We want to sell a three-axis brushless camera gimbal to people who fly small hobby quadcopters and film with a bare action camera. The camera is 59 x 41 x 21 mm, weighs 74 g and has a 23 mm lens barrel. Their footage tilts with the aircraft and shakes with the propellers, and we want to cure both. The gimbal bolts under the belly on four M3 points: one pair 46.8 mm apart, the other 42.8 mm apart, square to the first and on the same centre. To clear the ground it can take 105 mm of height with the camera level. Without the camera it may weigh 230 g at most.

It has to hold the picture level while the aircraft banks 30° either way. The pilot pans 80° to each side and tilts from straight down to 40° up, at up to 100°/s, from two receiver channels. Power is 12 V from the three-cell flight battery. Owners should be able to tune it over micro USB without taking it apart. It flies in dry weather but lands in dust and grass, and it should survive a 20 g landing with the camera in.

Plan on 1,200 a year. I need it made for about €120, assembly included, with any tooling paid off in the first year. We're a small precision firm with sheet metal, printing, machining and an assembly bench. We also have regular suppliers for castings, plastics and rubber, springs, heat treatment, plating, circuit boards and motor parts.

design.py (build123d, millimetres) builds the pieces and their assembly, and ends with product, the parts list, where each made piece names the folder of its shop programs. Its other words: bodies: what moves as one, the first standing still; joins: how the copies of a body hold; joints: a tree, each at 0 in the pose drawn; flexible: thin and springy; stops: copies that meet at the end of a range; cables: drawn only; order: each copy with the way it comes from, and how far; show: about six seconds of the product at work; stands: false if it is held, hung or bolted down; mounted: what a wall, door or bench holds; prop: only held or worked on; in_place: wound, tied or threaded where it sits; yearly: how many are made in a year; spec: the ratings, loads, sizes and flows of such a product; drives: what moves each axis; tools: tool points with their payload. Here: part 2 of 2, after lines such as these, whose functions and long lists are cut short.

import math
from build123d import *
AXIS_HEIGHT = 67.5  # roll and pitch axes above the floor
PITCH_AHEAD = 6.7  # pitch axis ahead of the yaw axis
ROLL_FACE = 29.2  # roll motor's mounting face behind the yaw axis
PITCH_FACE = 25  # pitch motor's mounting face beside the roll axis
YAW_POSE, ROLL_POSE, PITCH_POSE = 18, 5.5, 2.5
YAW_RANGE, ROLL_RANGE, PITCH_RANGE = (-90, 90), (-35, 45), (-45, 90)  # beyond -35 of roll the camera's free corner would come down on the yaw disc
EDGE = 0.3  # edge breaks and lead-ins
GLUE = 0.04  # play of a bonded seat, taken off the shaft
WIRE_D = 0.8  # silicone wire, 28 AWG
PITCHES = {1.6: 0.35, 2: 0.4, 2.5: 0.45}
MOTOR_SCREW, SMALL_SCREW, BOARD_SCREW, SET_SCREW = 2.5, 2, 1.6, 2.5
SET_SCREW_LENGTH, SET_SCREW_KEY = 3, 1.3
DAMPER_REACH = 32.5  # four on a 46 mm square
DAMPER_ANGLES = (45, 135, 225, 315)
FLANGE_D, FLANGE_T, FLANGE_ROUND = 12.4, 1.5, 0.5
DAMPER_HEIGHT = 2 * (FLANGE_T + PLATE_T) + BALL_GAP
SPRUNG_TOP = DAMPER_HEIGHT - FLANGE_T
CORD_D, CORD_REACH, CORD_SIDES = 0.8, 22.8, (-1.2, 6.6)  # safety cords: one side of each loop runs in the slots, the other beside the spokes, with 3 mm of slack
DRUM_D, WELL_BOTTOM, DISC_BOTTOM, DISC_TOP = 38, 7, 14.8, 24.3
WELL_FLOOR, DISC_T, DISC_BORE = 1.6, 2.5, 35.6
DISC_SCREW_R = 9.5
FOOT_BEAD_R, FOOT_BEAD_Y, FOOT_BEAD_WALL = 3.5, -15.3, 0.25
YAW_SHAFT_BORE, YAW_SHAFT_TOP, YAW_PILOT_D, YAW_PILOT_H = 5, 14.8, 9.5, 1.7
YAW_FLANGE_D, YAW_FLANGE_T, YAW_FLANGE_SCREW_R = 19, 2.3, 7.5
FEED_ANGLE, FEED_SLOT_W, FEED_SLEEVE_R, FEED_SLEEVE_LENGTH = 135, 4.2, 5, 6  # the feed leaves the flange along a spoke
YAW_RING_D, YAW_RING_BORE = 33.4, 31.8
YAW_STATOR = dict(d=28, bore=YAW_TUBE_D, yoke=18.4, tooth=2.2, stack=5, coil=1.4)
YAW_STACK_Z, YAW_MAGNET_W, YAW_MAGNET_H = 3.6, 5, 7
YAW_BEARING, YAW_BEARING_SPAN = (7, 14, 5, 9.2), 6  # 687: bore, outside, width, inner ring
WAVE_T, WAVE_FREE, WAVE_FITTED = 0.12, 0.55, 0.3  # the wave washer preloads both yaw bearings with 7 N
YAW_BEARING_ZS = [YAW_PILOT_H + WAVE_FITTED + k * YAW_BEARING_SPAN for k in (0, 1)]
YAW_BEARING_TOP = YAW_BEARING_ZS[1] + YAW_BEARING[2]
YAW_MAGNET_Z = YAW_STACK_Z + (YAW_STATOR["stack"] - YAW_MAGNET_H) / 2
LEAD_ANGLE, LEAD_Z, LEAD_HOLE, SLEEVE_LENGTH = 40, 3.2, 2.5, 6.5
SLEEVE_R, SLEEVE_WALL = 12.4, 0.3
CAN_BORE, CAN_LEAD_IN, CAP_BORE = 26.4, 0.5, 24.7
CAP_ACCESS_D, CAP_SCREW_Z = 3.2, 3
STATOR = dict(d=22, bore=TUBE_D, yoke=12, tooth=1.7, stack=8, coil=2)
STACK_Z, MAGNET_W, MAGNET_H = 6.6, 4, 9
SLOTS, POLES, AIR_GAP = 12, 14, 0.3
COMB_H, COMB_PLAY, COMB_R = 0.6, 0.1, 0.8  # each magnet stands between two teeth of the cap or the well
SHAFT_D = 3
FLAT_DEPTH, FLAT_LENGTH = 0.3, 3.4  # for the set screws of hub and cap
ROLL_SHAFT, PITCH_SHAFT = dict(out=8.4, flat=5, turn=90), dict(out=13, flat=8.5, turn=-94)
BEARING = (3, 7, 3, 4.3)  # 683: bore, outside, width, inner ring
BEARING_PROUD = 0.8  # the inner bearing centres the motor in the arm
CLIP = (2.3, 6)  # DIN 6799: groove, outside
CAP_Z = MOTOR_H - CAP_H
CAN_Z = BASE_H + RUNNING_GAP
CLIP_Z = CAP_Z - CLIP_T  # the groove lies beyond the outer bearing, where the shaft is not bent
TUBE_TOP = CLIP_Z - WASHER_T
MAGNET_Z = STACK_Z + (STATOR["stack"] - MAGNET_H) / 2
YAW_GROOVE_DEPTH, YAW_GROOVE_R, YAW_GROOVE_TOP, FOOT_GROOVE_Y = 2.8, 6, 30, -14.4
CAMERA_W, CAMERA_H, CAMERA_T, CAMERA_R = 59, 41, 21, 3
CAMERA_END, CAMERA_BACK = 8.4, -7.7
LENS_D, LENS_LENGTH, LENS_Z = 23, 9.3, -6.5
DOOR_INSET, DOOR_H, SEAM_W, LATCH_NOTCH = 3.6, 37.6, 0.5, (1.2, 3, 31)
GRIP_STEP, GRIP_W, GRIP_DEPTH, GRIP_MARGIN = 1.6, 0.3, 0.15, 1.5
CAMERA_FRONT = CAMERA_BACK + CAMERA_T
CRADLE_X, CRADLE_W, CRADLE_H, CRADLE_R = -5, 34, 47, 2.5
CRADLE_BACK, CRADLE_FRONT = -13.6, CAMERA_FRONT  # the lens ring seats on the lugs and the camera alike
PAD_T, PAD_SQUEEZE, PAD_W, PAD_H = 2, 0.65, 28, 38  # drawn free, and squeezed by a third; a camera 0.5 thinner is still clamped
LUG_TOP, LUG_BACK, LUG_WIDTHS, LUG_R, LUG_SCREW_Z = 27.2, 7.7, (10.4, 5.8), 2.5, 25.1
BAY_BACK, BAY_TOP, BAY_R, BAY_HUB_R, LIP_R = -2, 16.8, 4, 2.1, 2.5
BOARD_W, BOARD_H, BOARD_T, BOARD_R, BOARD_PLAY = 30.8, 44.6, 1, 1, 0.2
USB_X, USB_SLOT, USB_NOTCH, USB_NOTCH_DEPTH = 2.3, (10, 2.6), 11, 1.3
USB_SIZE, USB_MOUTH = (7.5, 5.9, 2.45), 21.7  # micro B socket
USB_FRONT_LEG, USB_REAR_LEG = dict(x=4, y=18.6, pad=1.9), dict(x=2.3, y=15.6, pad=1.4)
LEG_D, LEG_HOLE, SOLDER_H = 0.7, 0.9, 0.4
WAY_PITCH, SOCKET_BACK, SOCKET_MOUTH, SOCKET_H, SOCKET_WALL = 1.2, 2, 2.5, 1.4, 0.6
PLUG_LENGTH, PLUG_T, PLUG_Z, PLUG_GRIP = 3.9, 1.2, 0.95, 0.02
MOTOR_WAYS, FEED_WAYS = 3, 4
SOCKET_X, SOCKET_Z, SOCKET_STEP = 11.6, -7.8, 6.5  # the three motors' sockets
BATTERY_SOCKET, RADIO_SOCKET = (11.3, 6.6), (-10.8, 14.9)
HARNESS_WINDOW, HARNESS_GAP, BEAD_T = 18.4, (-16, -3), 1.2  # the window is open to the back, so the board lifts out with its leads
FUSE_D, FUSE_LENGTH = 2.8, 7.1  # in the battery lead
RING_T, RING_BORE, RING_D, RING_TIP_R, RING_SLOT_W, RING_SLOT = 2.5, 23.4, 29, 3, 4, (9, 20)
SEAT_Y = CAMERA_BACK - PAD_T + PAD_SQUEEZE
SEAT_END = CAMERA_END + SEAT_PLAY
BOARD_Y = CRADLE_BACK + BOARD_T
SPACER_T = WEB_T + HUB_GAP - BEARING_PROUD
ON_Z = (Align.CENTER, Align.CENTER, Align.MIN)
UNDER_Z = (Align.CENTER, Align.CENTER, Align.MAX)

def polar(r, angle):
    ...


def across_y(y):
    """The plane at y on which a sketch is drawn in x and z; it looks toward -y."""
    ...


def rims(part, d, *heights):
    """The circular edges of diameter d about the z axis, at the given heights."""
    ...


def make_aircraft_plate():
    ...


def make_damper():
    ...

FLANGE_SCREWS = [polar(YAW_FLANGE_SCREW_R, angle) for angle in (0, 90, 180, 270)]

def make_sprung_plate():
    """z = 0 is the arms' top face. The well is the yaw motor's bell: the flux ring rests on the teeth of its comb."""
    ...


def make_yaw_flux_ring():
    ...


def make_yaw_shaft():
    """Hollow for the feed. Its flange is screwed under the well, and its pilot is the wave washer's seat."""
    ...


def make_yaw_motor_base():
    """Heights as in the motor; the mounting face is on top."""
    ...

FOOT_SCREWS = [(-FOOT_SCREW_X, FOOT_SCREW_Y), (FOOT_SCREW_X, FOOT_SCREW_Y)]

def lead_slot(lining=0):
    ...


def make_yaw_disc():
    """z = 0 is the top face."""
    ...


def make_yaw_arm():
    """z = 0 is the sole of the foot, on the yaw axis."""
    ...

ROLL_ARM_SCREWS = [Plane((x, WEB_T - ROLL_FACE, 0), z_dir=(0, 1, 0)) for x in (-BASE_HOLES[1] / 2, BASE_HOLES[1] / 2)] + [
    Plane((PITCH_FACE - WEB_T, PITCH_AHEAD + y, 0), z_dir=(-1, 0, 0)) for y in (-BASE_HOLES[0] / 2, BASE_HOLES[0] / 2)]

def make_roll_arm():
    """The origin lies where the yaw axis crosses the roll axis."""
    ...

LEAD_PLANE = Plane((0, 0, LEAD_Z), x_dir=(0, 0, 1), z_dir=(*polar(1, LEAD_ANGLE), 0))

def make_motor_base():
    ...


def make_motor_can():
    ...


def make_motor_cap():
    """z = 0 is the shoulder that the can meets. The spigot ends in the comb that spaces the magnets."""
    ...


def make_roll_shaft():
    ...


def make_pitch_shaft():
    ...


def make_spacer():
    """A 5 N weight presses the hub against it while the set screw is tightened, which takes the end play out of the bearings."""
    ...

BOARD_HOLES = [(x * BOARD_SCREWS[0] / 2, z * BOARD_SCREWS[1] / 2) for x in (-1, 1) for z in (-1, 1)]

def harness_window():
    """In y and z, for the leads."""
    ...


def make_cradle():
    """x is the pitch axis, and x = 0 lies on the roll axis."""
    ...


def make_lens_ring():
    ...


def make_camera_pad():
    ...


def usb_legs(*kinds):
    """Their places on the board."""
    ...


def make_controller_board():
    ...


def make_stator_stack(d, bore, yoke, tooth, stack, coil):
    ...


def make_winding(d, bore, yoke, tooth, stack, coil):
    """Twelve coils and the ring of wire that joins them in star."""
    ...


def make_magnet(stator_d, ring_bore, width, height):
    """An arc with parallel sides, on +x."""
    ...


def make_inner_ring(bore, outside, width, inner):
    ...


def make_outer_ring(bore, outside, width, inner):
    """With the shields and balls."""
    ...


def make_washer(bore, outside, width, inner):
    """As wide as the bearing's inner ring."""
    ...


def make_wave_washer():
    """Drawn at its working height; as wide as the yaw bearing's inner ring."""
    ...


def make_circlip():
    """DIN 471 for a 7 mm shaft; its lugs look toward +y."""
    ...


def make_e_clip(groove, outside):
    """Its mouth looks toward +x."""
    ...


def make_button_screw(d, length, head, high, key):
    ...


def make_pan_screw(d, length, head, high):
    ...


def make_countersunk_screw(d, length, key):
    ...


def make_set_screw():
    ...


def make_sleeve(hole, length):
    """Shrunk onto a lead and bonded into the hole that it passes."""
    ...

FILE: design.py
def make_feed_sleeve():
    """Along x. Shrunk flat onto the feed, and bonded into the slot of the yaw shaft's flange."""
    w, high = FEED_SLOT_W - GLUE, YAW_FLANGE_T - GLUE
    with BuildPart() as sleeve:
        with BuildSketch(Plane.YZ):
            RectangleRounded(w, high, 2 * SLEEVE_WALL)
            RectangleRounded(w - 2 * SLEEVE_WALL, high - 2 * SLEEVE_WALL, SLEEVE_WALL, mode=Mode.SUBTRACT)
        extrude(amount=FEED_SLEEVE_LENGTH)
    return sleeve.part


def make_foot_bead():
    """A dab of sealant round the leads where they pass the disc: it lines the slot, and takes the slack loop's pull."""
    with BuildPart() as bead:
        with Locations((0, FOOT_BEAD_Y)):
            Sphere(FOOT_BEAD_R, arc_size1=0, align=ON_Z)
        split(bisect_by=across_y(FOOT_GROOVE_Y))
        add(make_yaw_arm(), mode=Mode.SUBTRACT)
        extrude(lead_slot(), amount=DISC_T, dir=(0, 0, -1))
        extrude(lead_slot(FOOT_BEAD_WALL), amount=FOOT_BEAD_R, both=True, mode=Mode.SUBTRACT)
    return bead.part


def make_usb_socket():
    """Its mouth lies at y = 0 and looks toward +y; four legs of its shell pass through the board."""
    w, deep, high = USB_SIZE
    with BuildPart() as socket:
        with BuildSketch(Plane.XZ) as shell:
            Rectangle(w, high, align=(Align.CENTER, Align.MIN))
            chamfer(shell.vertices().group_by(Axis.Y)[0], 0.8)
        extrude(amount=deep)
        with Locations(*[(x + USB_X, y - USB_MOUTH, high / 2) for x, y in usb_legs(USB_FRONT_LEG, USB_REAR_LEG)]):
            Cylinder(LEG_D / 2, high / 2 + BOARD_T + SOLDER_H, align=UNDER_Z)
        with BuildSketch(Plane.XZ) as mouth:  # micro B: 6.9 x 1.85
            with Locations((0, high / 2)):
                Rectangle(6.9, 1.85)
            chamfer(mouth.vertices().group_by(Axis.Y)[0], 0.7)
            with Locations((0, 0.64 * high)):
                Rectangle(5, 0.6, mode=Mode.SUBTRACT)
        extrude(amount=3.5, mode=Mode.SUBTRACT)
    return socket.part


def make_solder_joint(pad):
    with BuildPart() as joint:
        Cylinder(pad / 2, SOLDER_H, align=ON_Z)
        fillet(rims(joint, pad, SOLDER_H), 0.8 * SOLDER_H)
        Hole(LEG_D / 2)
    return joint.part


def plug_width(ways):
    return (ways + 0.5) * WAY_PITCH


def make_socket(ways):
    """A tray that is open above, and toward -y for the wires."""
    with BuildPart() as socket:
        with Locations((0, SOCKET_BACK)):
            Box(plug_width(ways) + 2 * SOCKET_WALL, SOCKET_BACK + SOCKET_MOUTH, SOCKET_H, align=(Align.CENTER, Align.MAX, Align.MIN))
        with Locations((0, -SOCKET_MOUTH, PLUG_Z)):
            Box(plug_width(ways) - PLUG_GRIP, PLUG_LENGTH, PLUG_T, align=(Align.CENTER, Align.MIN, Align.CENTER), mode=Mode.SUBTRACT)
    return socket.part


def make_flat_plug(ways):
    return make_plug((PLUG_LENGTH, plug_width(ways), PLUG_T), ways, WAY_PITCH)


def make_plug(size, ways, pitch):
    """A crimp housing; the wires enter at x = 0, from +x."""
    with BuildPart() as plug:
        Box(*size, align=(Align.MAX, Align.CENTER, Align.CENTER))
        with BuildSketch(Plane.YZ.offset(-size[0])):
            with GridLocations(pitch, 0, ways, 1):
                Rectangle(0.45 * pitch, 0.45 * pitch)
        extrude(amount=size[0] / 2, mode=Mode.SUBTRACT)
    return plug.part


def make_window_bead():
    """Fills the cradle's window round the two rows of wires, clear of the plugs: it keeps their pull off the crimps, and lifts out with them."""
    with BuildPart() as bead:
        with BuildSketch(Plane.YZ.offset(CRADLE_X - CRADLE_W / 2)):
            add(harness_window())
            for height, row in ((PLUG_Z, MOTOR_ROW), (FEED_Z, FEED_ROW)):
                SlotCenterPoint((BOARD_Y + height, (row[0] + row[-1]) / 2), (BOARD_Y + height, row[0]), WIRE_D, mode=Mode.SUBTRACT)
        extrude(amount=BEAD_T)
    return bead.part


def make_fuse():
    """Along x from its origin."""
    with BuildPart() as fuse:
        with BuildSketch(Plane.YZ):
            Circle(FUSE_D / 2)
        extrude(amount=FUSE_LENGTH)
        fillet(fuse.edges().filter_by(GeomType.CIRCLE), FUSE_D / 4)
    return fuse.part


def diamond_grip(length):
    """The grooves on one side of the camera, x along its length."""
    count = round((length + CAMERA_T) / GRIP_STEP / 2)
    with BuildSketch(mode=Mode.PRIVATE) as grip:
        for turn in (45, -45):
            with Locations(*[polar(k * GRIP_STEP, turn) for k in range(-count, count + 1)]):
                Rectangle(GRIP_W, CAMERA_W, rotation=turn)
        Rectangle(length, CAMERA_T - 2 * GRIP_MARGIN, mode=Mode.INTERSECT)
    return grip.sketch


def make_camera():
    """The origin lies in the middle of its back; the lens looks toward +y."""
    lens = (CRADLE_X - CAMERA_END + CAMERA_W / 2, LENS_Z)
    with BuildPart() as camera:
        with BuildSketch(across_y(CAMERA_T)):
            RectangleRounded(CAMERA_W, CAMERA_H, CAMERA_R)
        extrude(amount=CAMERA_T)
        chamfer(camera.edges().group_by(Axis.Y)[0], EDGE)
        fillet(camera.edges().group_by(Axis.Y)[-1], CAMERA_R / 2)
        with BuildSketch(across_y(0)):  # seam of the battery door
            RectangleRounded(CAMERA_W - 2 * DOOR_INSET, DOOR_H, 2 * SEAM_W)
            RectangleRounded(CAMERA_W - 2 * (DOOR_INSET + SEAM_W), DOOR_H - 2 * SEAM_W, SEAM_W, mode=Mode.SUBTRACT)
        extrude(amount=-SEAM_W, mode=Mode.SUBTRACT)
        with BuildSketch(across_y(0)):
            with Locations((-CAMERA_W / 2, 0)):
                RectangleRounded(2 * LATCH_NOTCH[0], LATCH_NOTCH[2], 0.9 * LATCH_NOTCH[0])
        extrude(amount=-LATCH_NOTCH[1], mode=Mode.SUBTRACT)
        with BuildSketch(across_y(CAMERA_T)):
            with Locations(lens):
                Circle(LENS_D / 2)
        extrude(amount=-LENS_LENGTH)
        fillet(camera.edges().group_by(Axis.Y)[-1], 1)
        with BuildSketch(across_y(CAMERA_T + LENS_LENGTH)):  # the glass lies behind the barrel's rim
            with Locations(lens):
                Circle(LENS_D / 3)
        extrude(amount=1, mode=Mode.SUBTRACT)
        with BuildSketch(across_y(CAMERA_T)):  # display and mode button
            with Locations((-17, -7)):
                RectangleRounded(13, 16, 1)
            with Locations((-17, 10.5)):
                Circle(6)
        extrude(amount=SEAM_W, mode=Mode.SUBTRACT)
        # The grip lies on the bare half of the top, and on the end that shows in the cradle's bays
        top = Plane((CAMERA_R / 2 - CAMERA_W / 4, CAMERA_T / 2, CAMERA_H / 2))
        end = Plane((CAMERA_W / 2, CAMERA_T / 2, 0), x_dir=(0, 0, 1), z_dir=(1, 0, 0))
        for side, length in ((top, CAMERA_W / 2 - CAMERA_R - SEAM_W), (end, 2 * BAY_TOP)):
            extrude(side * diamond_grip(length), amount=GRIP_DEPTH, dir=-side.z_dir, mode=Mode.SUBTRACT)
    return camera.part


# ---------------------------------------------------------------- places

MOUNT = Rot(0, 0, -YAW_POSE)
YAW_ROTOR = MOUNT * Pos(0, 0, WELL_BOTTOM)
YAW_STATOR_AT = Pos(0, 0, WELL_BOTTOM)
DISC = Pos(0, 0, DISC_TOP)
HEAD = Pos(0, 0, AXIS_HEIGHT)
ROLL = HEAD * Rot(0, ROLL_POSE, 0)
PITCH = ROLL * Pos(0, PITCH_AHEAD, 0) * Rot(PITCH_POSE, 0, 0)
frame = lambda at, x, z: Location(Plane(at, x_dir=x, z_dir=z))
# First the roll motor, then the pitch motor
STATORS = [ROLL * frame((0, -ROLL_FACE, 0), (0, 0, -1), (0, -1, 0)), ROLL * frame((PITCH_FACE, PITCH_AHEAD, 0), (0, -1, 0), (1, 0, 0))]
SHAFTS = [HEAD * frame((0, -ROLL_FACE, 0), (0, 0, 1), (0, -1, 0)), PITCH * frame((PITCH_FACE, 0, 0), (0, 0, -1), (1, 0, 0))]
ROTORS = [at * Rot(0, 0, sizes["turn"]) for at, sizes in zip(SHAFTS, (ROLL_SHAFT, PITCH_SHAFT))]
BEARING_ZS = (-BEARING_PROUD, TUBE_TOP - BEARING[2])
HUB_SCREW_ZS = (-ROLL_SHAFT["flat"], -PITCH_SHAFT["flat"])
BOARD = PITCH * frame((CRADLE_X, CRADLE_BACK, 0), (-1, 0, 0), (0, 1, 0))
RING = PITCH * frame((CRADLE_X, CAMERA_FRONT, 0), (-1, 0, 0), (0, 1, 0))
# On the board: pitch, roll and yaw; then battery and radio, each lead cut to reach only its own socket
MOTOR_SOCKETS = [Pos(SOCKET_X, SOCKET_Z + k * SOCKET_STEP, BOARD_T) * Rot(0, 0, 90) for k in (-1, 0, 1)]
FEED_SOCKETS = [Pos(*at, BOARD_T) for at in (BATTERY_SOCKET, RADIO_SOCKET)]
PLUGGED = Pos(0, -SOCKET_MOUTH, PLUG_Z) * Rot(0, 0, -90)
POWER_PLUG_SIZE, RADIO_PLUG_SIZE, PLUG_PITCH = (13, 6, 3.8), (14, 7.8, 2.6), 2.54  # JST RCY and servo plug
POWER_PLUG_AT, FUSE_AT, RADIO_PLUG_AT, RADIO_PLUG_STEP = (47, 0), (31, -11), (41, 14.5), 6
FAR_ARM = MOUNT * Rot(0, 0, FEED_ANGLE)
POWER_PLUG = FAR_ARM * Pos(*POWER_PLUG_AT, POWER_PLUG_SIZE[2] / 2) * Rot(0, 0, 180)
RADIO_PLUGS = [FAR_ARM * Pos(*RADIO_PLUG_AT) * frame((0, -k * RADIO_PLUG_STEP, RADIO_PLUG_SIZE[1] / 2), (-1, 0, 0), (0, 1, 0)) for k in (0, 1)]
FUSE = FAR_ARM * Pos(*FUSE_AT, FUSE_D / 2)
LEAD_SLEEVE = Location(LEAD_PLANE.offset(SLEEVE_R))
FEED_EXIT_Z = WELL_BOTTOM - YAW_FLANGE_T / 2
FLIP = Rot(180, 0, 0)
RADIAL = Rot(0, 90, 0)
UP, DOWN = (0, 0, 1), (0, 0, -1)


def point(place, *at):
    return [round(v, 3) for v in (place * Pos(*at)).position]


def way(place, *direction):
    return [round(v, 5) for v in (place * Pos(*direction)).position - place.position]


# ---------------------------------------------------------------- harness

LAY = 15  # length of one twist
MOTOR_LEAD_R, FEED_R = 0.47, 0.8  # three wires to a motor; for battery and radio, six round a seventh
BUNDLE_R, BUNDLE_LAY = 1.2, 44  # the leads wind slowly round each other
BODY = {"mount": FAR_ARM, "yaw link": Location(), "roll link": ROLL, "pitch link": BOARD}
BEND_R = 3.5 * WIRE_D
FEED_Z = PLUG_Z + PLUG_T / 2 + WIRE_D / 2  # the feed passes over the motors' plugs
MOTOR_ROW = [SOCKET_Z + k * SOCKET_STEP + n * WAY_PITCH for k in (-1, 0, 1) for n in (-1, 0, 1)]  # the wires' places along the cradle's window
FEED_ROW = [SOCKET_Z + n * WAY_PITCH for n in range(-1, 6)]

# The lines that the leads follow, in the frame of the link that carries them
ROUND_ROLL_MOTOR = [(-26.5, -14, -4), (-25.5, -22.5, -5), (-24.5, -28.5, -9.5), (-22, -32.5, -14)]
SLACK_LOOP = [(-11, -36, 42), (-5, -37, 37.5), (1.5, -37, 34.5), (9, -36.5, 34), (16, -36, 37), (22.5, -35.5, 42)]
LOOP_TO_ARM = [(26.5, -35.5, 47.5), (26.5, -35.5, 53.5), (19, -36, 55), (11, -36.5, 53)]
DOWN_THE_ARM = [(4.5, -35, 50), (2.6, -30, 46), (1.8, -26, 41.5), (1.8, -22.5, 36.6), (1.8, -18, 31.5), (1.8, -16.2, 27.5)]
INTO_YAW_MOTOR = [(1.8, -15.8, 24), (1.8, -15.5, 21.5)]
FEED_DOWN_THE_ARM = [(3, -36.5, 50), (-0.5, -31.5, 46.5), (-1, -26.2, 41.5), (-1, -22.5, 36.6), (-1, -19.3, 33)]
# Points and headings of the feed where it lies flat: under the foot, over the shaft's end and down its bore, in which it twists for yaw
UNDER_THE_DISC = [((-0.9, -16.1, 27), (0, 0.2, -1)), ((-0.9, -16.1, 23.4), (0, 0, -1)), ((-0.9, -16.1 + BEND_R, 23.4 - BEND_R), (0, 1, 0)), ((-0.6, -9.5, 23.4 - BEND_R), (0, 1, 0)),
                  ((0, -BEND_R, 22.7), (0, 1, 0)), ((0, 0, 22.7 - BEND_R), (0, 0, -1))]
OUT_OF_THE_SHAFT = [((0, 0, FEED_EXIT_Z + BEND_R), (0, 0, -1)), ((BEND_R, 0, FEED_EXIT_Z), (1, 0, 0)), ((13, 0, FEED_EXIT_Z), (1, 0, 0))]
OVER_THE_BOARD = [((-3, -4.5), (1, -1, 0)), ((6, SOCKET_Z), (1, 0, 0))]  # the radio lead
LOOP_TO_ROLL_MOTOR = [(30.5, -36, -9.5), (28.5, -35, -7.5), (26, -33.5, -6.5), (21.5, -31, -10.5), (19.5, -31.5, -14), (14.5, -32.5, -15.5)]
PITCH_SLACK = [(-26.5, -13, -11), (-26, -22.5, -7.5), (-24, -27.5, -10.5), (-21.5, -26.5, -15.5), (-18, -20.5, -17)]  # slack for pitch
UNDER_ROLL_ARM = [(-11, -18.3, -18), (-2, -19.5, -18), (5.5, -19.5, -17), (13.5, -19.5, -13.5), (20, -17.5, -11), (25.5, -13, -12.5)]


def wound(points, radius, phase, lay):
    """A point at each quarter turn of a helix about the smooth line through the given points."""
    line = Edge.make_spline([Vector(p) for p in points])
    count = round(4 * line.length / lay)
    across, places = line.tangent_at(0).cross(Vector(0, 0, 1)), []
    for k in range(count + 1):
        along = line.tangent_at(k / count)
        across = (across - along * across.dot(along)).normalized()
        u, v = polar(radius, phase + 90 * k)
        places.append(line.position_at(k / count) + across * u + along.cross(across) * v)
    return places


def station(body, at, toward):
    """A point of a wire and its heading, both given in the frame of that body."""
    return [body, point(BODY[body], *at), way(BODY[body], *Vector(toward).normalized())]


def twisted(body, points, radius, phase):
    """One wire of a twisted lead."""
    places = wound(points, radius, phase, LAY)
    return [station(body, p, places[min(k + 1, len(places) - 1)] - places[max(k - 1, 0)]) for k, p in enumerate(places)]


def through(sleeve, length):
    """The axis of a sleeve, from where the wires go in."""
    return [(sleeve * Pos(0, 0, z)).position for z in (length, length / 2, 0)]


def laid_flat(body, run, normal, off, aside):
    """One wire of a flat lead: off the plane of the run, and aside of the run within that plane."""
    return [station(body, Vector(at) + Vector(normal) * off + Vector(normal).cross(Vector(toward)).normalized() * aside, toward) for at, toward in run]


def from_plug(socket, ways, number):
    """Out of one way of a plug on the board."""
    way_out = socket * PLUGGED * Pos(0, (number - (ways + 1) / 2) * WAY_PITCH, 0)
    return [station("pitch link", way_out.position, way(way_out, 1, 0, 0))]


def out_of_cradle(y, height):
    """Through the window, and bent back from the camera."""
    return [station("pitch link", (CRADLE_W / 2, y, BOARD_T + height), (1, 0, 0)), station("pitch link", (CRADLE_W / 2 + 2 + height, y, BOARD_T + height - 1.3), (1, 0, -1))]


def feed_on_board():
    """The radio's pitch, yaw and ground; then two of the battery's minus and two of its plus."""
    z, wires = BOARD_T + FEED_Z, []
    for k, y in enumerate(FEED_ROW[:3]):
        rise = ((RADIO_SOCKET[0] - WAY_PITCH / 2, RADIO_SOCKET[1] - SOCKET_MOUTH - BEND_R), (0, -1, 0))
        run = [((*at, z), toward) for at, toward in (rise, *OVER_THE_BOARD)]
        wires.append(from_plug(FEED_SOCKETS[1], FEED_WAYS, k + 1) + laid_flat("pitch link", run, UP, 0, y - SOCKET_Z) + out_of_cradle(y, FEED_Z))
    for k, y in enumerate(FEED_ROW[3:]):
        x, top = BATTERY_SOCKET[0] + (k - 1.5) * WAY_PITCH, BATTERY_SOCKET[1] - SOCKET_MOUTH - BEND_R
        turn = [station("pitch link", (x, top, z), (0, -1, 0)), station("pitch link", (x + top - y, y, z), (1, 0, 0))]
        wires.append(from_plug(FEED_SOCKETS[0], FEED_WAYS, k + 1) + turn + out_of_cradle(y, FEED_Z))
    return wires


def into_motor(motor, line, phase):
    """Through the sleeve and the base to the coil ends."""
    stator = ROLL.inverse() * motor
    coil = stator * Rot(0, 0, LEAD_ANGLE) * Pos(STATOR["yoke"] / 2 + 1, polar(MOTOR_LEAD_R, phase)[0], STACK_Z - STATOR["coil"] + 0.4)
    return twisted("roll link", line + through(stator * LEAD_SLEEVE, SLEEVE_LENGTH), MOTOR_LEAD_R, phase) + [station("roll link", coil.position, way(coil, -1, 0, 2))]


def in_bundle(line, seat):
    return wound(line, BUNDLE_R, seat, BUNDLE_LAY)


def harness():
    wires = []
    for k, phase in enumerate((0, 120, 240)):
        pitch, roll, yaw = (from_plug(socket, MOTOR_WAYS, k + 1) + out_of_cradle(y, PLUG_Z) for socket, y in zip(MOTOR_SOCKETS, MOTOR_ROW[k::MOTOR_WAYS]))
        to_loop = lambda seat: twisted("roll link", in_bundle(ROUND_ROLL_MOTOR, seat), MOTOR_LEAD_R, phase)
        wires.append(pitch + into_motor(STATORS[1], PITCH_SLACK + UNDER_ROLL_ARM, phase))
        wires.append(roll + to_loop(120) + twisted("yaw link", in_bundle(SLACK_LOOP, 120), MOTOR_LEAD_R, phase) + into_motor(STATORS[0], LOOP_TO_ROLL_MOTOR, phase))
        line = in_bundle(SLACK_LOOP + LOOP_TO_ARM, 0) + DOWN_THE_ARM + INTO_YAW_MOTOR
        coil = (1 + polar(MOTOR_LEAD_R, phase)[0], 1.4 - YAW_STATOR["d"] / 2, WELL_BOTTOM + YAW_STACK_Z + YAW_STATOR["stack"] + YAW_STATOR["coil"])
        wires.append(yaw + to_loop(0) + twisted("yaw link", line, MOTOR_LEAD_R, phase) + [station("yaw link", coil, (0, 1, -1))])
    # A servo plug's ways: signal, 5 V (left empty), ground
    signals, grounds = ([plug * Pos(0, side * PLUG_PITCH, 0) for plug in RADIO_PLUGS] for side in (1, -1))
    plus, minus = (POWER_PLUG * Pos(0, way_y, 0) for way_y in (PLUG_PITCH / 2, -PLUG_PITCH / 2))
    at_plug = lambda end, heading=1: station("mount", (FAR_ARM.inverse() * end).position, (heading, 0, 0))
    for k, (start, end) in enumerate(zip(feed_on_board(), [*signals, grounds[1], minus, minus, FUSE, FUSE])):
        rope = (FEED_R if k else 0, 60 * k)
        seat = ((k - 3) * WIRE_D / 2, (1 if k % 2 else -1) * 0.44 * WIRE_D)  # four and three, in two rows
        side = 1 if k < 3 else -1
        round_damper = [((23, 6 * side - seat[0], FEED_EXIT_Z + seat[1]), (1, 0.8 * side, 0))]
        if end is minus:
            round_damper.append(((DAMPER_REACH, -8.6, FEED_EXIT_Z + seat[1]), (1, 0, 0)))
        wires.append(start + twisted("roll link", in_bundle(ROUND_ROLL_MOTOR, 240), *rope)
                     + twisted("yaw link", in_bundle(SLACK_LOOP + LOOP_TO_ARM, 240) + FEED_DOWN_THE_ARM, *rope)
                     + laid_flat("yaw link", UNDER_THE_DISC, (1, 0, 0), *seat) + laid_flat("mount", OUT_OF_THE_SHAFT, (0, -1, 0), *seat)
                     + [station("mount", *place) for place in round_damper] + [at_plug(end)])
    wires.append([at_plug(FUSE * Pos(FUSE_LENGTH, 0, 0)), at_plug(plus)])
    wires.append([at_plug(grounds[0], -1), station("mount", (FAR_ARM.inverse() * grounds[0] * Pos(RADIO_PLUG_STEP / 2, 0, -RADIO_PLUG_STEP / 2)).position, (0, -1, 0)), at_plug(grounds[1])])
    return [{"d": WIRE_D, "finish": "black rubber", "through": wire} for wire in wires]


def safety_cords():
    """Two loops, on the spokes beside the feed's. Each passes the slots of both plates and begins and ends at its knot, at the sprung plate's slot."""
    (near, far), low, high = CORD_SIDES, FLANGE_T / 2, DAMPER_HEIGHT - FLANGE_T / 2
    loop = [(near, high - BEND_R, 0, -1), (near, low + BEND_R, 0, -1), (near + BEND_R, low, 1, 0), (far - BEND_R, low, 1, 0), (far, low + BEND_R, 0, 1),
            (far, high - BEND_R, 0, 1), (far - BEND_R, high, -1, 0), (near + BEND_R, high, -1, 0), (near, high - BEND_R, 0, -1)]
    return [{"d": CORD_D, "finish": "black plastic", "through": [station("mount", (-side * y, side * CORD_REACH, z), (-side * aside, 0, rise)) for y, z, aside, rise in loop]}
            for side in (1, -1)]


if __name__ == "__main__":
    damper, set_screw, sleeve = make_damper(), make_set_screw(), make_sleeve(LEAD_HOLE, SLEEVE_LENGTH)
    motor_base, motor_can, motor_cap, spacer = make_motor_base(), make_motor_can(), make_motor_cap(), make_spacer()
    stack, winding, magnet = make_stator_stack(**STATOR), make_winding(**STATOR), make_magnet(STATOR["d"], CAN_BORE, MAGNET_W, MAGNET_H)
    inner, outer, washer, clip = make_inner_ring(*BEARING), make_outer_ring(*BEARING), make_washer(*BEARING), make_e_clip(*CLIP)
    yaw_inner, yaw_outer = make_inner_ring(*YAW_BEARING), make_outer_ring(*YAW_BEARING)
    yaw_magnet = make_magnet(YAW_STATOR["d"], YAW_RING_BORE, YAW_MAGNET_W, YAW_MAGNET_H)
    disc_screw = make_button_screw(MOTOR_SCREW, 6, 4.7, 1.4, 1.5)
    motor_screw, foot_screw = make_countersunk_screw(MOTOR_SCREW, 6, 1.5), make_countersunk_screw(SMALL_SCREW, 5, 1.3)
    flange_screw, ring_screw, board_screw = make_countersunk_screw(SMALL_SCREW, 4, 1.3), make_pan_screw(SMALL_SCREW, 6, 4, 1.6), make_pan_screw(BOARD_SCREW, 3, 2.8, 0.8)
    motor_socket, motor_plug, feed_socket, feed_plug = make_socket(MOTOR_WAYS), make_flat_plug(MOTOR_WAYS), make_socket(FEED_WAYS), make_flat_plug(FEED_WAYS)
    front_joint, rear_joint = make_solder_joint(USB_FRONT_LEG["pad"]), make_solder_joint(USB_REAR_LEG["pad"])
    radio_plug = make_plug(RADIO_PLUG_SIZE, 3, PLUG_PITCH)
    assembly = Compound(children=[
        MOUNT * Pos(0, 0, FLANGE_T) * make_aircraft_plate(),  # Aircraft plate-1
        *[MOUNT * Pos(*polar(DAMPER_REACH, a), DAMPER_HEIGHT / 2) * damper for a in DAMPER_ANGLES],  # Damper
        MOUNT * Pos(0, 0, SPRUNG_TOP) * make_sprung_plate(),  # Sprung plate-1
        *[YAW_ROTOR * Pos(x, y, WELL_FLOOR) * flange_screw for x, y in FLANGE_SCREWS],  # Flange screw
        YAW_ROTOR * Pos(0, 0, YAW_MAGNET_Z + COMB_H) * make_yaw_flux_ring(),  # Yaw flux ring-1
        *[YAW_ROTOR * Pos(0, 0, YAW_MAGNET_Z) * Rot(0, 0, 360 * k / POLES) * yaw_magnet for k in range(POLES)],  # Yaw magnet
        YAW_ROTOR * make_yaw_shaft(),  # Yaw shaft-1
        *[YAW_ROTOR * Pos(0, 0, z) * yaw_inner for z in YAW_BEARING_ZS],  # Yaw bearing inner ring
        *[YAW_STATOR_AT * Pos(0, 0, z) * yaw_outer for z in YAW_BEARING_ZS],  # Yaw bearing outer ring
        YAW_ROTOR * Pos(0, 0, YAW_PILOT_H) * make_wave_washer(),  # Wave washer-1
        YAW_ROTOR * Pos(0, 0, YAW_BEARING_TOP) * make_circlip(),  # Yaw clip-1
        YAW_STATOR_AT * make_yaw_motor_base(),  # Yaw motor base-1
        YAW_STATOR_AT * Pos(0, 0, YAW_STACK_Z) * make_stator_stack(**YAW_STATOR),  # Yaw stator-1
        YAW_STATOR_AT * Pos(0, 0, YAW_STACK_Z) * make_winding(**YAW_STATOR),  # Yaw winding-1
        DISC * make_yaw_disc(),  # Yaw disc-1
        *[DISC * Pos(*polar(DISC_SCREW_R, a)) * disc_screw for a in DAMPER_ANGLES],  # Disc screw
        DISC * make_yaw_arm(),  # Yaw arm-1
        *[DISC * Pos(x, y, -DISC_T) * FLIP * foot_screw for x, y in FOOT_SCREWS],  # Foot screw
        DISC * make_foot_bead(),  # Foot bead-1
        FAR_ARM * Pos(FEED_SLEEVE_R, 0, FEED_EXIT_Z) * make_feed_sleeve(),  # Strain relief sleeve-1
        ROLL * make_roll_arm(),  # Roll arm-1
        *[ROLL * Location(seat) * motor_screw for seat in ROLL_ARM_SCREWS],  # Motor screw
        *[at * motor_base for at in STATORS],  # Motor base
        *[at * Pos(0, 0, STACK_Z) * stack for at in STATORS],  # Stator
        *[at * Pos(0, 0, STACK_Z) * winding for at in STATORS],  # Winding
        *[at * LEAD_SLEEVE * sleeve for at in STATORS],  # Lead sleeve
        *[at * Pos(0, 0, z) * outer for at in STATORS for z in BEARING_ZS],  # Bearing outer ring
        *[at * Pos(0, 0, z) * inner for at in SHAFTS for z in BEARING_ZS],  # Bearing inner ring
        SHAFTS[0] * make_roll_shaft(),  # Roll shaft-1
        SHAFTS[1] * make_pitch_shaft(),  # Pitch shaft-1
        *[at * Pos(0, 0, -BEARING_PROUD - SPACER_T) * spacer for at in SHAFTS],  # Spacer
        *[at * Pos(0, 0, TUBE_TOP) * washer for at in SHAFTS],  # Washer
        *[at * Pos(0, 0, CLIP_Z) * clip for at in SHAFTS],  # Clip
        *[at * Pos(0, 0, CAN_Z) * motor_can for at in ROTORS],  # Motor can
        *[at * Pos(0, 0, MAGNET_Z) * Rot(0, 0, 360 * k / POLES) * magnet for at in ROTORS for k in range(POLES)],  # Magnet
        *[at * Pos(0, 0, CAP_Z) * motor_cap for at in ROTORS],  # Motor cap
        *[at * Pos(SHAFT_D / 2 - FLAT_DEPTH + SET_SCREW_LENGTH, 0, CAP_Z + CAP_SCREW_Z) * RADIAL * set_screw for at in ROTORS],  # Set screw
        *[at * Pos(SHAFT_D / 2 - FLAT_DEPTH + SET_SCREW_LENGTH, 0, z) * RADIAL * set_screw for at, z in zip(SHAFTS, HUB_SCREW_ZS)],  # Set screw
        PITCH * make_cradle(),  # Cradle-1
        BOARD * make_controller_board(),  # Controller board-1
        *[BOARD * Pos(x, y) * FLIP * board_screw for x, y in BOARD_HOLES],  # Board screw
        BOARD * Pos(-USB_X, USB_MOUTH, BOARD_T) * make_usb_socket(),  # USB socket-1
        *[BOARD * Pos(x, y) * FLIP * front_joint for x, y in usb_legs(USB_FRONT_LEG)],  # Front solder joint
        *[BOARD * Pos(x, y) * FLIP * rear_joint for x, y in usb_legs(USB_REAR_LEG)],  # Rear solder joint
        *[BOARD * at * motor_socket for at in MOTOR_SOCKETS],  # Motor socket
        *[BOARD * at * PLUGGED * motor_plug for at in MOTOR_SOCKETS],  # Motor plug
        *[BOARD * at * feed_socket for at in FEED_SOCKETS],  # Feed socket
        *[BOARD * at * PLUGGED * feed_plug for at in FEED_SOCKETS],  # Feed plug
        PITCH * make_window_bead(),  # Window bead-1
        FUSE * make_fuse(),  # Fuse-1
        POWER_PLUG * make_plug(POWER_PLUG_SIZE, 2, PLUG_PITCH),  # Power plug-1
        *[at * radio_plug for at in RADIO_PLUGS],  # Radio plug
        PITCH * frame((SEAT_END - 1 - PAD_W / 2, SEAT_Y, 0), (-1, 0, 0), (0, 1, 0)) * make_camera_pad(),  # Camera pad-1
        PITCH * Pos(CAMERA_END - CAMERA_W / 2, CAMERA_BACK, 0) * make_camera(),  # Camera-1
        RING * make_lens_ring(),  # Lens ring-1
        *[RING * Pos(0, z, RING_T) * ring_screw for z in (LUG_SCREW_Z, -LUG_SCREW_Z)],  # Ring screw
    ])


# ---------------------------------------------------------------- product

def copies(name, first, last):
    return [f"{name}-{k}" for k in range(first, last + 1)]


def put(names, place, direction, travel):
    return {"put": [names] if isinstance(names, str) else names, "from": way(place, *direction), "travel": travel}


def magnets(n):
    return copies("Magnet", POLES * (n - 1) + 1, POLES * n)


def shaft_of(n):
    return ("Roll shaft-1", "Pitch shaft-1")[n - 1]


def stator_parts(n):
    return [f"Motor base-{n}", f"Stator-{n}", f"Winding-{n}", f"Lead sleeve-{n}", *copies("Bearing outer ring", 2 * n - 1, 2 * n), *copies("Motor screw", 2 * n - 1, 2 * n)]


def rotor_parts(n):
    return [shaft_of(n), f"Motor cap-{n}", f"Motor can-{n}", f"Clip-{n}", f"Set screw-{n}", f"Set screw-{n + 2}", *magnets(n),
            *copies("Bearing inner ring", 2 * n - 1, 2 * n), f"Washer-{n}", f"Spacer-{n}"]


def motor_joins(n):
    return [[f"Stator-{n}", f"Motor base-{n}", "glue"], [f"Lead sleeve-{n}", f"Motor base-{n}", "glue"], [f"Motor can-{n}", f"Motor cap-{n}", "glue"],
            [f"Clip-{n}", shaft_of(n), "snap"], *[[ring, f"Motor base-{n}", "press"] for ring in copies("Bearing outer ring", 2 * n - 1, 2 * n)],
            *[[m, f"Motor can-{n}", "glue"] for m in magnets(n)]]


def motor_steps(n, name):
    at, rotor, shaft = STATORS[n - 1], ROTORS[n - 1], SHAFTS[n - 1]
    return [
        {"group": f"{name} rotor", "steps": [{"put": [f"Motor can-{n}"]}, put(f"Motor cap-{n}", at, UP, 8), put(magnets(n), at, DOWN, 12)]},
        {"group": f"{name} shaft", "steps": [{"put": [shaft_of(n)]}, put(f"Clip-{n}", shaft, (-1, 0, 0), 8), put(f"Washer-{n}", at, DOWN, 36)]},
        {"group": f"{name} motor", "steps": [
            {"put": [f"Motor base-{n}"]},
            put([f"Bearing outer ring-{2 * n - 1}", f"Bearing inner ring-{2 * n - 1}"], at, DOWN, 5), put([f"Bearing outer ring-{2 * n}", f"Bearing inner ring-{2 * n}"], at, UP, 5),
            put([f"Stator-{n}", f"Winding-{n}"], at, UP, 16), put(f"Lead sleeve-{n}", at, (*polar(1, LEAD_ANGLE), 0), 5),
            put(f"@{name} shaft", at, UP, 36), put(f"@{name} rotor", at, UP, 24), put(f"Set screw-{n}", rotor, (1, 0, 0), 15), put(f"Spacer-{n}", at, DOWN, 14)]}]


def anodised(folder, grade="6061-T6"):
    return {"folder": folder, "material": f"aluminium {grade}", "finish": "black anodised"}


def screw(name):
    return {"bought": name, "finish": "blackened steel"}


def heat_shrink(d, length):
    return {"bought": f"adhesive-lined heat-shrink sleeve {d} x {length}", "material": "polyolefin", "finish": "black plastic", "grams": 0.02}


def ezmate(part, ways, grams):
    return {"bought": f"Molex Pico-EZmate {part}, {ways} ways, keyed, 2 A each", "material": "PA6", "finish": "black plastic", "grams": grams}


def from_pose(span, pose):
    return [span[0] - pose, span[1] - pose]


VOLTS, DIODE_DROP, PATH_OHMS = 12, 0.4, 1.2  # the path: two switches of a bridge, and the lead
WINDING, YAW_WINDING = dict(per_amp=0.075, ohms=14.4), dict(per_amp=0.073, ohms=12.5)  # N m per A; between two leads
WOUND_2208 = f"wound stator 22 x 8 for a brushless gimbal motor, 12 slots, star, {WINDING['ohms']} ohm, 12 V"
WOUND_2805 = f"wound stator 28 x 5, bore 16, for a brushless gimbal motor, 12 slots, star, {YAW_WINDING['ohms']} ohm, 12 V"
BEARING_687 = "ball bearing 687ZZ, 7 x 14 x 5"
SEALANT = {"bought": "neutral-cure silicone sealant", "material": "silicone", "finish": "black rubber", "grams": 0.04}
SOLDER = {"bought": "lead-free solder SAC305", "material": "tin", "finish": "nickel"}
SOCKETS, PLUGS = ([*copies(f"Motor {part}", 1, 3), *copies(f"Feed {part}", 1, 2)] for part in ("socket", "plug"))
SOLDER_JOINTS = [*copies("Front solder joint", 1, 2), *copies("Rear solder joint", 1, 2)]


def direct_drive(joint, by, per_amp, ohms):
    """The peak is the stall torque; the closed motor sheds the heat of half of it for good."""
    peak = per_amp * (VOLTS - DIODE_DROP) / (ohms + PATH_OHMS)
    return {"joint": joint, "by": by, "rated": round(peak / 2, 3), "peak": round(peak, 3), "speed": 100}


product = {
    "name": "Three-axis brushless camera gimbal",
    "yearly": 1200,
    "pieces": {
        "Aircraft plate": anodised("aircraft_plate"),
        "Damper": {"folder": "damper", "material": "silicone", "finish": "black rubber"},  # 60 Shore A
        "Sprung plate": anodised("sprung_plate"),
        "Yaw flux ring": {"folder": "yaw_flux_ring", "material": "mild steel S235", "finish": "zinc steel"},
        "Yaw shaft": anodised("yaw_shaft", "7075-T6"),
        "Yaw motor base": anodised("yaw_motor_base"),
        "Yaw disc": anodised("yaw_disc"),
        "Yaw arm": anodised("yaw_arm", "7075-T6"),
        "Roll arm": anodised("roll_arm", "7075-T6"),
        "Motor base": anodised("motor_base"),
        "Motor can": {"folder": "motor_can", "material": "mild steel S235", "finish": "blackened steel"},  # zinc plated and passivated black
        "Motor cap": anodised("motor_cap"),
        "Roll shaft": {"folder": "roll_shaft", "material": "stainless steel 420", "finish": "stainless steel"},
        "Pitch shaft": {"folder": "pitch_shaft", "material": "stainless steel 420", "finish": "stainless steel"},
        "Spacer": {"folder": "spacer", "material": "brass C360", "finish": "brass"},
        "Cradle": anodised("cradle"),
        "Lens ring": anodised("lens_ring"),
        "Camera pad": {"folder": "camera_pad", "material": "foam", "finish": "black foam"},
        "Controller board": {"folder": "controller_board", "material": "FR4", "finish": "black plastic"},

        # A wound stator is bought whole, with its leads, and listed as its iron and its copper
        "Stator": {"bought": WOUND_2208, "material": "electrical steel", "finish": "steel", "grams": 9.5},
        "Winding": {"bought": WOUND_2208, "material": "copper", "finish": "copper", "grams": 5},
        "Yaw stator": {"bought": WOUND_2805, "material": "electrical steel", "finish": "steel", "grams": 8.6},
        "Yaw winding": {"bought": WOUND_2805, "material": "copper", "finish": "copper", "grams": 5},
        "Magnet": {"bought": "NdFeB N42 arc magnet 9 x 4 x 1.9, nickel plated", "material": "NdFeB", "finish": "nickel", "grams": 0.5},
        "Yaw magnet": {"bought": "NdFeB N42 arc magnet 7 x 5 x 1.6, nickel plated", "material": "NdFeB", "finish": "nickel", "grams": 0.42},
        "Bearing inner ring": {"bought": "BEARING 683"},
        "Bearing outer ring": {"bought": "BEARING 683"},
        "Yaw bearing inner ring": {"bought": BEARING_687, "material": "bearing steel 100Cr6", "finish": "bright steel", "grams": 0.9},
        "Yaw bearing outer ring": {"bought": BEARING_687, "material": "bearing steel 100Cr6", "finish": "bright steel", "grams": 2},
        "Washer": {"bought": "brass thrust washer 3 x 4.5 x 0.3", "material": "brass", "finish": "brass", "grams": 0.02},
        "Wave washer": {"bought": f"wave spring washer 7.2 x 9.2 x {WAVE_T}, {WAVE_FREE} free, 7 N at {WAVE_FITTED}", "material": "spring steel", "finish": "bright steel", "grams": 0.025, "flexible": True},
        "Clip": {"bought": "DIN6799 2.3"},
        "Yaw clip": {"bought": "shaft circlip DIN 471 7 x 0.8, groove 6.7 x 0.9", "material": "spring steel", "finish": "blackened spring steel", "grams": 0.2, "flexible": True},
        "Flange screw": screw("ISO10642 M2x4"),
        "Disc screw": screw("ISO7380 M2.5x6"),
        "Foot screw": screw("ISO10642 M2x5"),
        "Motor screw": screw("ISO10642 M2.5x6"),
        "Set screw": screw("ISO4026 M2.5x3"),
        "Board screw": {**screw("precision pan head screw M1.6 x 3, JCIS 10-70 type 3, cross recess 0"), "material": "steel", "grams": 0.07,
                        "threads": [{"male": True, "d": BOARD_SCREW, "pitch": PITCHES[BOARD_SCREW], "from": [0, 0, 0], "to": [0, 0, -3]}]},
        "Ring screw": screw("ISO7045 M2x6"),
        "Lead sleeve": heat_shrink(LEAD_HOLE, SLEEVE_LENGTH),
        "Strain relief sleeve": heat_shrink(4, FEED_SLEEVE_LENGTH),
        "USB socket": {"bought": "micro USB B socket with four through legs", "material": "steel", "finish": "nickel", "grams": 0.25},
        "Front solder joint": {**SOLDER, "grams": 0.007},
        "Rear solder joint": {**SOLDER, "grams": 0.003},
        "Motor socket": ezmate("socket 78171", MOTOR_WAYS, 0.03),
        "Motor plug": ezmate("plug 78172", MOTOR_WAYS, 0.03),
        "Feed socket": ezmate("socket 78171", FEED_WAYS, 0.04),
        "Feed plug": ezmate("plug 78172", FEED_WAYS, 0.04),
        "Window bead": SEALANT,
        "Foot bead": SEALANT,
        "Fuse": {"bought": "axial fuse 3 A 125 V, Littelfuse PICO II 251, sleeved", "material": "epoxy", "finish": "black plastic", "grams": 0.25},
        "Power plug": {"bought": "JST RCY battery plug, 2 ways, 12 V 3 A", "material": "PA6", "finish": "red plastic", "grams": 0.4},
        "Radio plug": {"bought": "servo plug, 3 ways, 2.54 pitch", "material": "PA6", "finish": "black plastic", "grams": 0.4},
        "Camera": {"bought": "action camera 59 x 41 x 21", "material": "PC", "finish": "black plastic", "grams": 74, "prop": True},
    },
    "bodies": {
        "mount": ["Aircraft plate-1", "Sprung plate-1"],
        "yaw link": ["Yaw disc-1", "Yaw arm-1", "Yaw motor base-1", "Yaw stator-1", "Yaw winding-1", *copies("Yaw bearing outer ring", 1, 2),
                     *copies("Disc screw", 1, 4), *copies("Foot screw", 1, 2), "Foot bead-1", *rotor_parts(1)],
        "roll link": ["Roll arm-1", *stator_parts(1), *stator_parts(2)],
        "pitch link": ["Cradle-1", "Controller board-1", *copies("Board screw", 1, 4), "USB socket-1", *SOLDER_JOINTS, *SOCKETS, *PLUGS, "Window bead-1",
                       "Camera pad-1", "Camera-1", "Lens ring-1", *copies("Ring screw", 1, 2), *rotor_parts(2)],
    },
    "joins": [
        # The dampers' flanges are buttoned through the plates, and the sprung plate floats on them instead of standing rigid
        *[[d, plate, "snap"] for d in copies("Damper", 1, 4) for plate in ("Sprung plate-1", "Aircraft plate-1")],
        ["Yaw flux ring-1", "Sprung plate-1", "glue"], ["Yaw clip-1", "Yaw shaft-1", "snap"],
        *[[m, "Yaw flux ring-1", "glue"] for m in copies("Yaw magnet", 1, POLES)],
        ["Yaw stator-1", "Yaw motor base-1", "glue"], *[[ring, "Yaw motor base-1", "press"] for ring in copies("Yaw bearing outer ring", 1, 2)],
        *motor_joins(1), *motor_joins(2),
        # The inner rings are a push fit, size on size, and their balls hold them against washer, spacer or hub
        *[[ring, "Yaw shaft-1", "press"] for ring in copies("Yaw bearing inner ring", 1, 2)],
        *[[ring, shaft_of(n), "press"] for n in (1, 2) for ring in copies("Bearing inner ring", 2 * n - 1, 2 * n)],
        *[[part, "Controller board-1", "solder"] for part in ("USB socket-1", *SOLDER_JOINTS, *SOCKETS)],
        *[[plug, socket, "press"] for plug, socket in zip(PLUGS, SOCKETS)],  # they plug in and out by hand, and hold by friction
        ["Foot bead-1", "Yaw disc-1", "glue"], ["Strain relief sleeve-1", "Yaw shaft-1", "glue"],
        ["Camera pad-1", "Cradle-1", "glue"], ["Window bead-1", "Cradle-1", "glue"],
    ],
    # The ranges are the controller's, and frame and camera clear them all. Roll and pitch are found from gravity.
    # At power-up the controller turns yaw gently onto one stop, sees the gyroscope halt, and counts the motor's poles from there.
    "joints": [
        {"name": "yaw", "type": "hinge", "on": "mount", "moves": "yaw link", "at": [0, 0, SPRUNG_TOP], "axis": [0, 0, 1], "range": from_pose(YAW_RANGE, YAW_POSE)},
        {"name": "roll", "type": "hinge", "on": "yaw link", "moves": "roll link", "at": point(STATORS[0], 0, 0, STACK_Z), "axis": [0, 1, 0], "range": from_pose(ROLL_RANGE, ROLL_POSE)},
        {"name": "pitch", "type": "hinge", "on": "roll link", "moves": "pitch link", "at": point(STATORS[1], 0, 0, STACK_Z), "axis": way(ROLL, 1, 0, 0), "range": from_pose(PITCH_RANGE, PITCH_POSE)},
    ],
    "stops": [{"joint": "yaw", "at": end, "between": ["Yaw disc-1", "Sprung plate-1"]} for end in from_pose(YAW_RANGE, YAW_POSE)],
    "drives": [
        direct_drive("yaw", ["Yaw stator-1", "Yaw flux ring-1"], **YAW_WINDING),
        direct_drive("roll", ["Stator-1", "Motor can-1"], **WINDING),
        direct_drive("pitch", ["Stator-2", "Motor can-2"], **WINDING),
    ],
    "tools": [{"on": "Cradle-1", "at": point(PITCH, CAMERA_END - CAMERA_W / 2, CAMERA_BACK + CAMERA_T / 2, 0), "payload_kg": 0.074}],
    # Rails: 12 V from the aircraft's three-cell battery at the 3 A power plug, through a 3 A fuse and a 5 A diode against reversal, on two wires and two 2 A ways a pole.
    #   150 mA at rest; with all motors stalled 0.74 + 0.74 + 0.85 A and the logic, 2.4 A. The main processor reads the battery, holds the bridges' output
    #   to that of 12 V on a full one, and switches them off under 9.9 V.
    #   5 V, 45 mA, from an L78L05 (or from USB, for tuning) for both processors. 3.3 V, 6 mA, from an MCP1700 for the sensor, whose bus passes a level shifter.
    # Pitch motor: bridge U5, plug J1. Roll motor: bridge U6, plug J2. Yaw motor: bridge U7, plug J3. A phase takes 0.98 A at most; the bridges give 1 A rms and cut out at 2 A.
    # Battery: plug J4. Radio: plug J5, to the second processor, from one servo plug for pitch and one for yaw, each with signal and ground.
    #   Both are the feed, which crosses yaw in the hollow shaft.
    # The motion sensor is on the board, and moves with the camera. No brakes, encoders or stop button: pulling the power plug stops the drives.
    # The wires are held only at plugs, sleeves and beads; between these they hang free and share their slack, whichever link a point is given on
    # The safety cords are braided aramid that breaks at 400 N. They are tied when the aircraft plate is on and before the disc is, and a drop of adhesive holds each knot at its slot
    "cables": harness() + safety_cords(),
    # Each motor comes with its lead and plug. The feed is drawn up through the yaw shaft, and its two plugs and the yaw motor's pass the disc's slot before the disc goes on.
    # All five are plugged onto the board in the open, and the board goes into the cradle with them
    "order": [
        *motor_steps(1, "roll"), *motor_steps(2, "pitch"),
        {"group": "yaw stator", "steps": [
            {"put": ["Yaw motor base-1"]},
            put(["Yaw bearing outer ring-1", "Yaw bearing inner ring-1"], DISC, DOWN, 6), put(["Yaw bearing outer ring-2", "Yaw bearing inner ring-2"], DISC, UP, 8),
            put(["Yaw stator-1", "Yaw winding-1"], DISC, DOWN, 9)]},
        {"group": "yaw post", "steps": [{"put": ["Yaw disc-1"]}, put("Yaw arm-1", DISC, UP, 5), put(copies("Foot screw", 1, 2), DISC, DOWN, 15)]},
        {"group": "board", "steps": [
            {"put": ["Controller board-1"]}, put(["USB socket-1", *SOCKETS], BOARD, UP, 5), put(SOLDER_JOINTS, BOARD, DOWN, 2), put(PLUGS, BOARD, UP, 3)]},
        {"group": "cradle", "steps": [{"put": ["Cradle-1"]}, put("Camera pad-1", BOARD, UP, 25)]},
        {"group": "head", "steps": [
            {"put": ["Roll arm-1"]}, put("@roll motor", STATORS[0], UP, 15), put(copies("Motor screw", 1, 2), STATORS[0], DOWN, 8),
            put("@pitch motor", STATORS[1], UP, 15), put(copies("Motor screw", 3, 4), STATORS[1], DOWN, 8),
            put("@cradle", STATORS[1], DOWN, 50), put("Set screw-4", SHAFTS[1], (1, 0, 0), 8)]},
        {"group": "drum", "steps": [
            {"put": ["Sprung plate-1"]}, put("Yaw shaft-1", MOUNT, DOWN, 16), put(copies("Flange screw", 1, 4), MOUNT, UP, 15), put("Strain relief sleeve-1", MOUNT, DOWN, 4),
            put("Yaw flux ring-1", MOUNT, UP, 13), put(copies("Yaw magnet", 1, POLES), MOUNT, UP, 13), put("Wave washer-1", MOUNT, UP, 14),
            put("@yaw stator", MOUNT, UP, 14), put("Yaw clip-1", MOUNT, UP, 4), put(copies("Damper", 1, 4), MOUNT, DOWN, 6)]},
        {"put": ["Aircraft plate-1"]}, put("@drum", MOUNT, UP, 6),
        put("@yaw post", DISC, UP, 10), put(copies("Disc screw", 1, 4), DISC, UP, 7), {"put": ["Foot bead-1"], "in_place": "poured"},
        {"put": ["@head"], "path": [[0, -7, 0], [0, 0, 35]]}, put("Set screw-3", SHAFTS[0], (1, 0, 0), 8),
        {"put": ["@board"], "path": [way(BOARD, 0, 0, -6), way(BOARD, 0, 50, 0)]}, put(copies("Board screw", 1, 4), BOARD, DOWN, 6),
        {"put": ["Window bead-1"], "in_place": "poured"}, put(["Fuse-1", "Power plug-1", *copies("Radio plug", 1, 2)], MOUNT, UP, 10),
        put("Camera-1", BOARD, UP, 30), put("Lens ring-1", RING, UP, 12), put(copies("Ring screw", 1, 2), RING, UP, 8),
    ],
    "show": [
        {"move": {"yaw": -YAW_POSE, "roll": -ROLL_POSE, "pitch": -PITCH_POSE}, "seconds": 0.6},
        {"move": {"yaw": -75, "roll": 22, "pitch": -30}, "seconds": 1.2},
        {"move": {"yaw": 40, "roll": -28, "pitch": 20}, "seconds": 1.8},
        {"move": {"yaw": -YAW_POSE, "roll": -ROLL_POSE, "pitch": PITCH_RANGE[1] - PITCH_POSE}, "seconds": 1.3},
        {"move": {"yaw": 0, "roll": 0, "pitch": 0}, "seconds": 1.3},
    ],
    "mounted": ["Aircraft plate-1"],
    "stands": False,
    # The watts are those at rest; the loads are a hard landing at 20 g, down or sideways: cradle and camera on the pitch shaft, and the whole head on the yaw arm
    "spec": {"grams": 200, "volts": VOLTS, "watts": 1.8,
             "loads": [{"on": on, "newtons": newtons, "way": list(push), "at": centre} for push in (UP, (1, 0, 0), (0, 1, 0))
                       for on, newtons, centre in (("Cradle-1", 26, point(PITCH, -16, 0, 0)), ("Yaw arm-1", 41, point(HEAD, 0, -4, 0)))]},
}
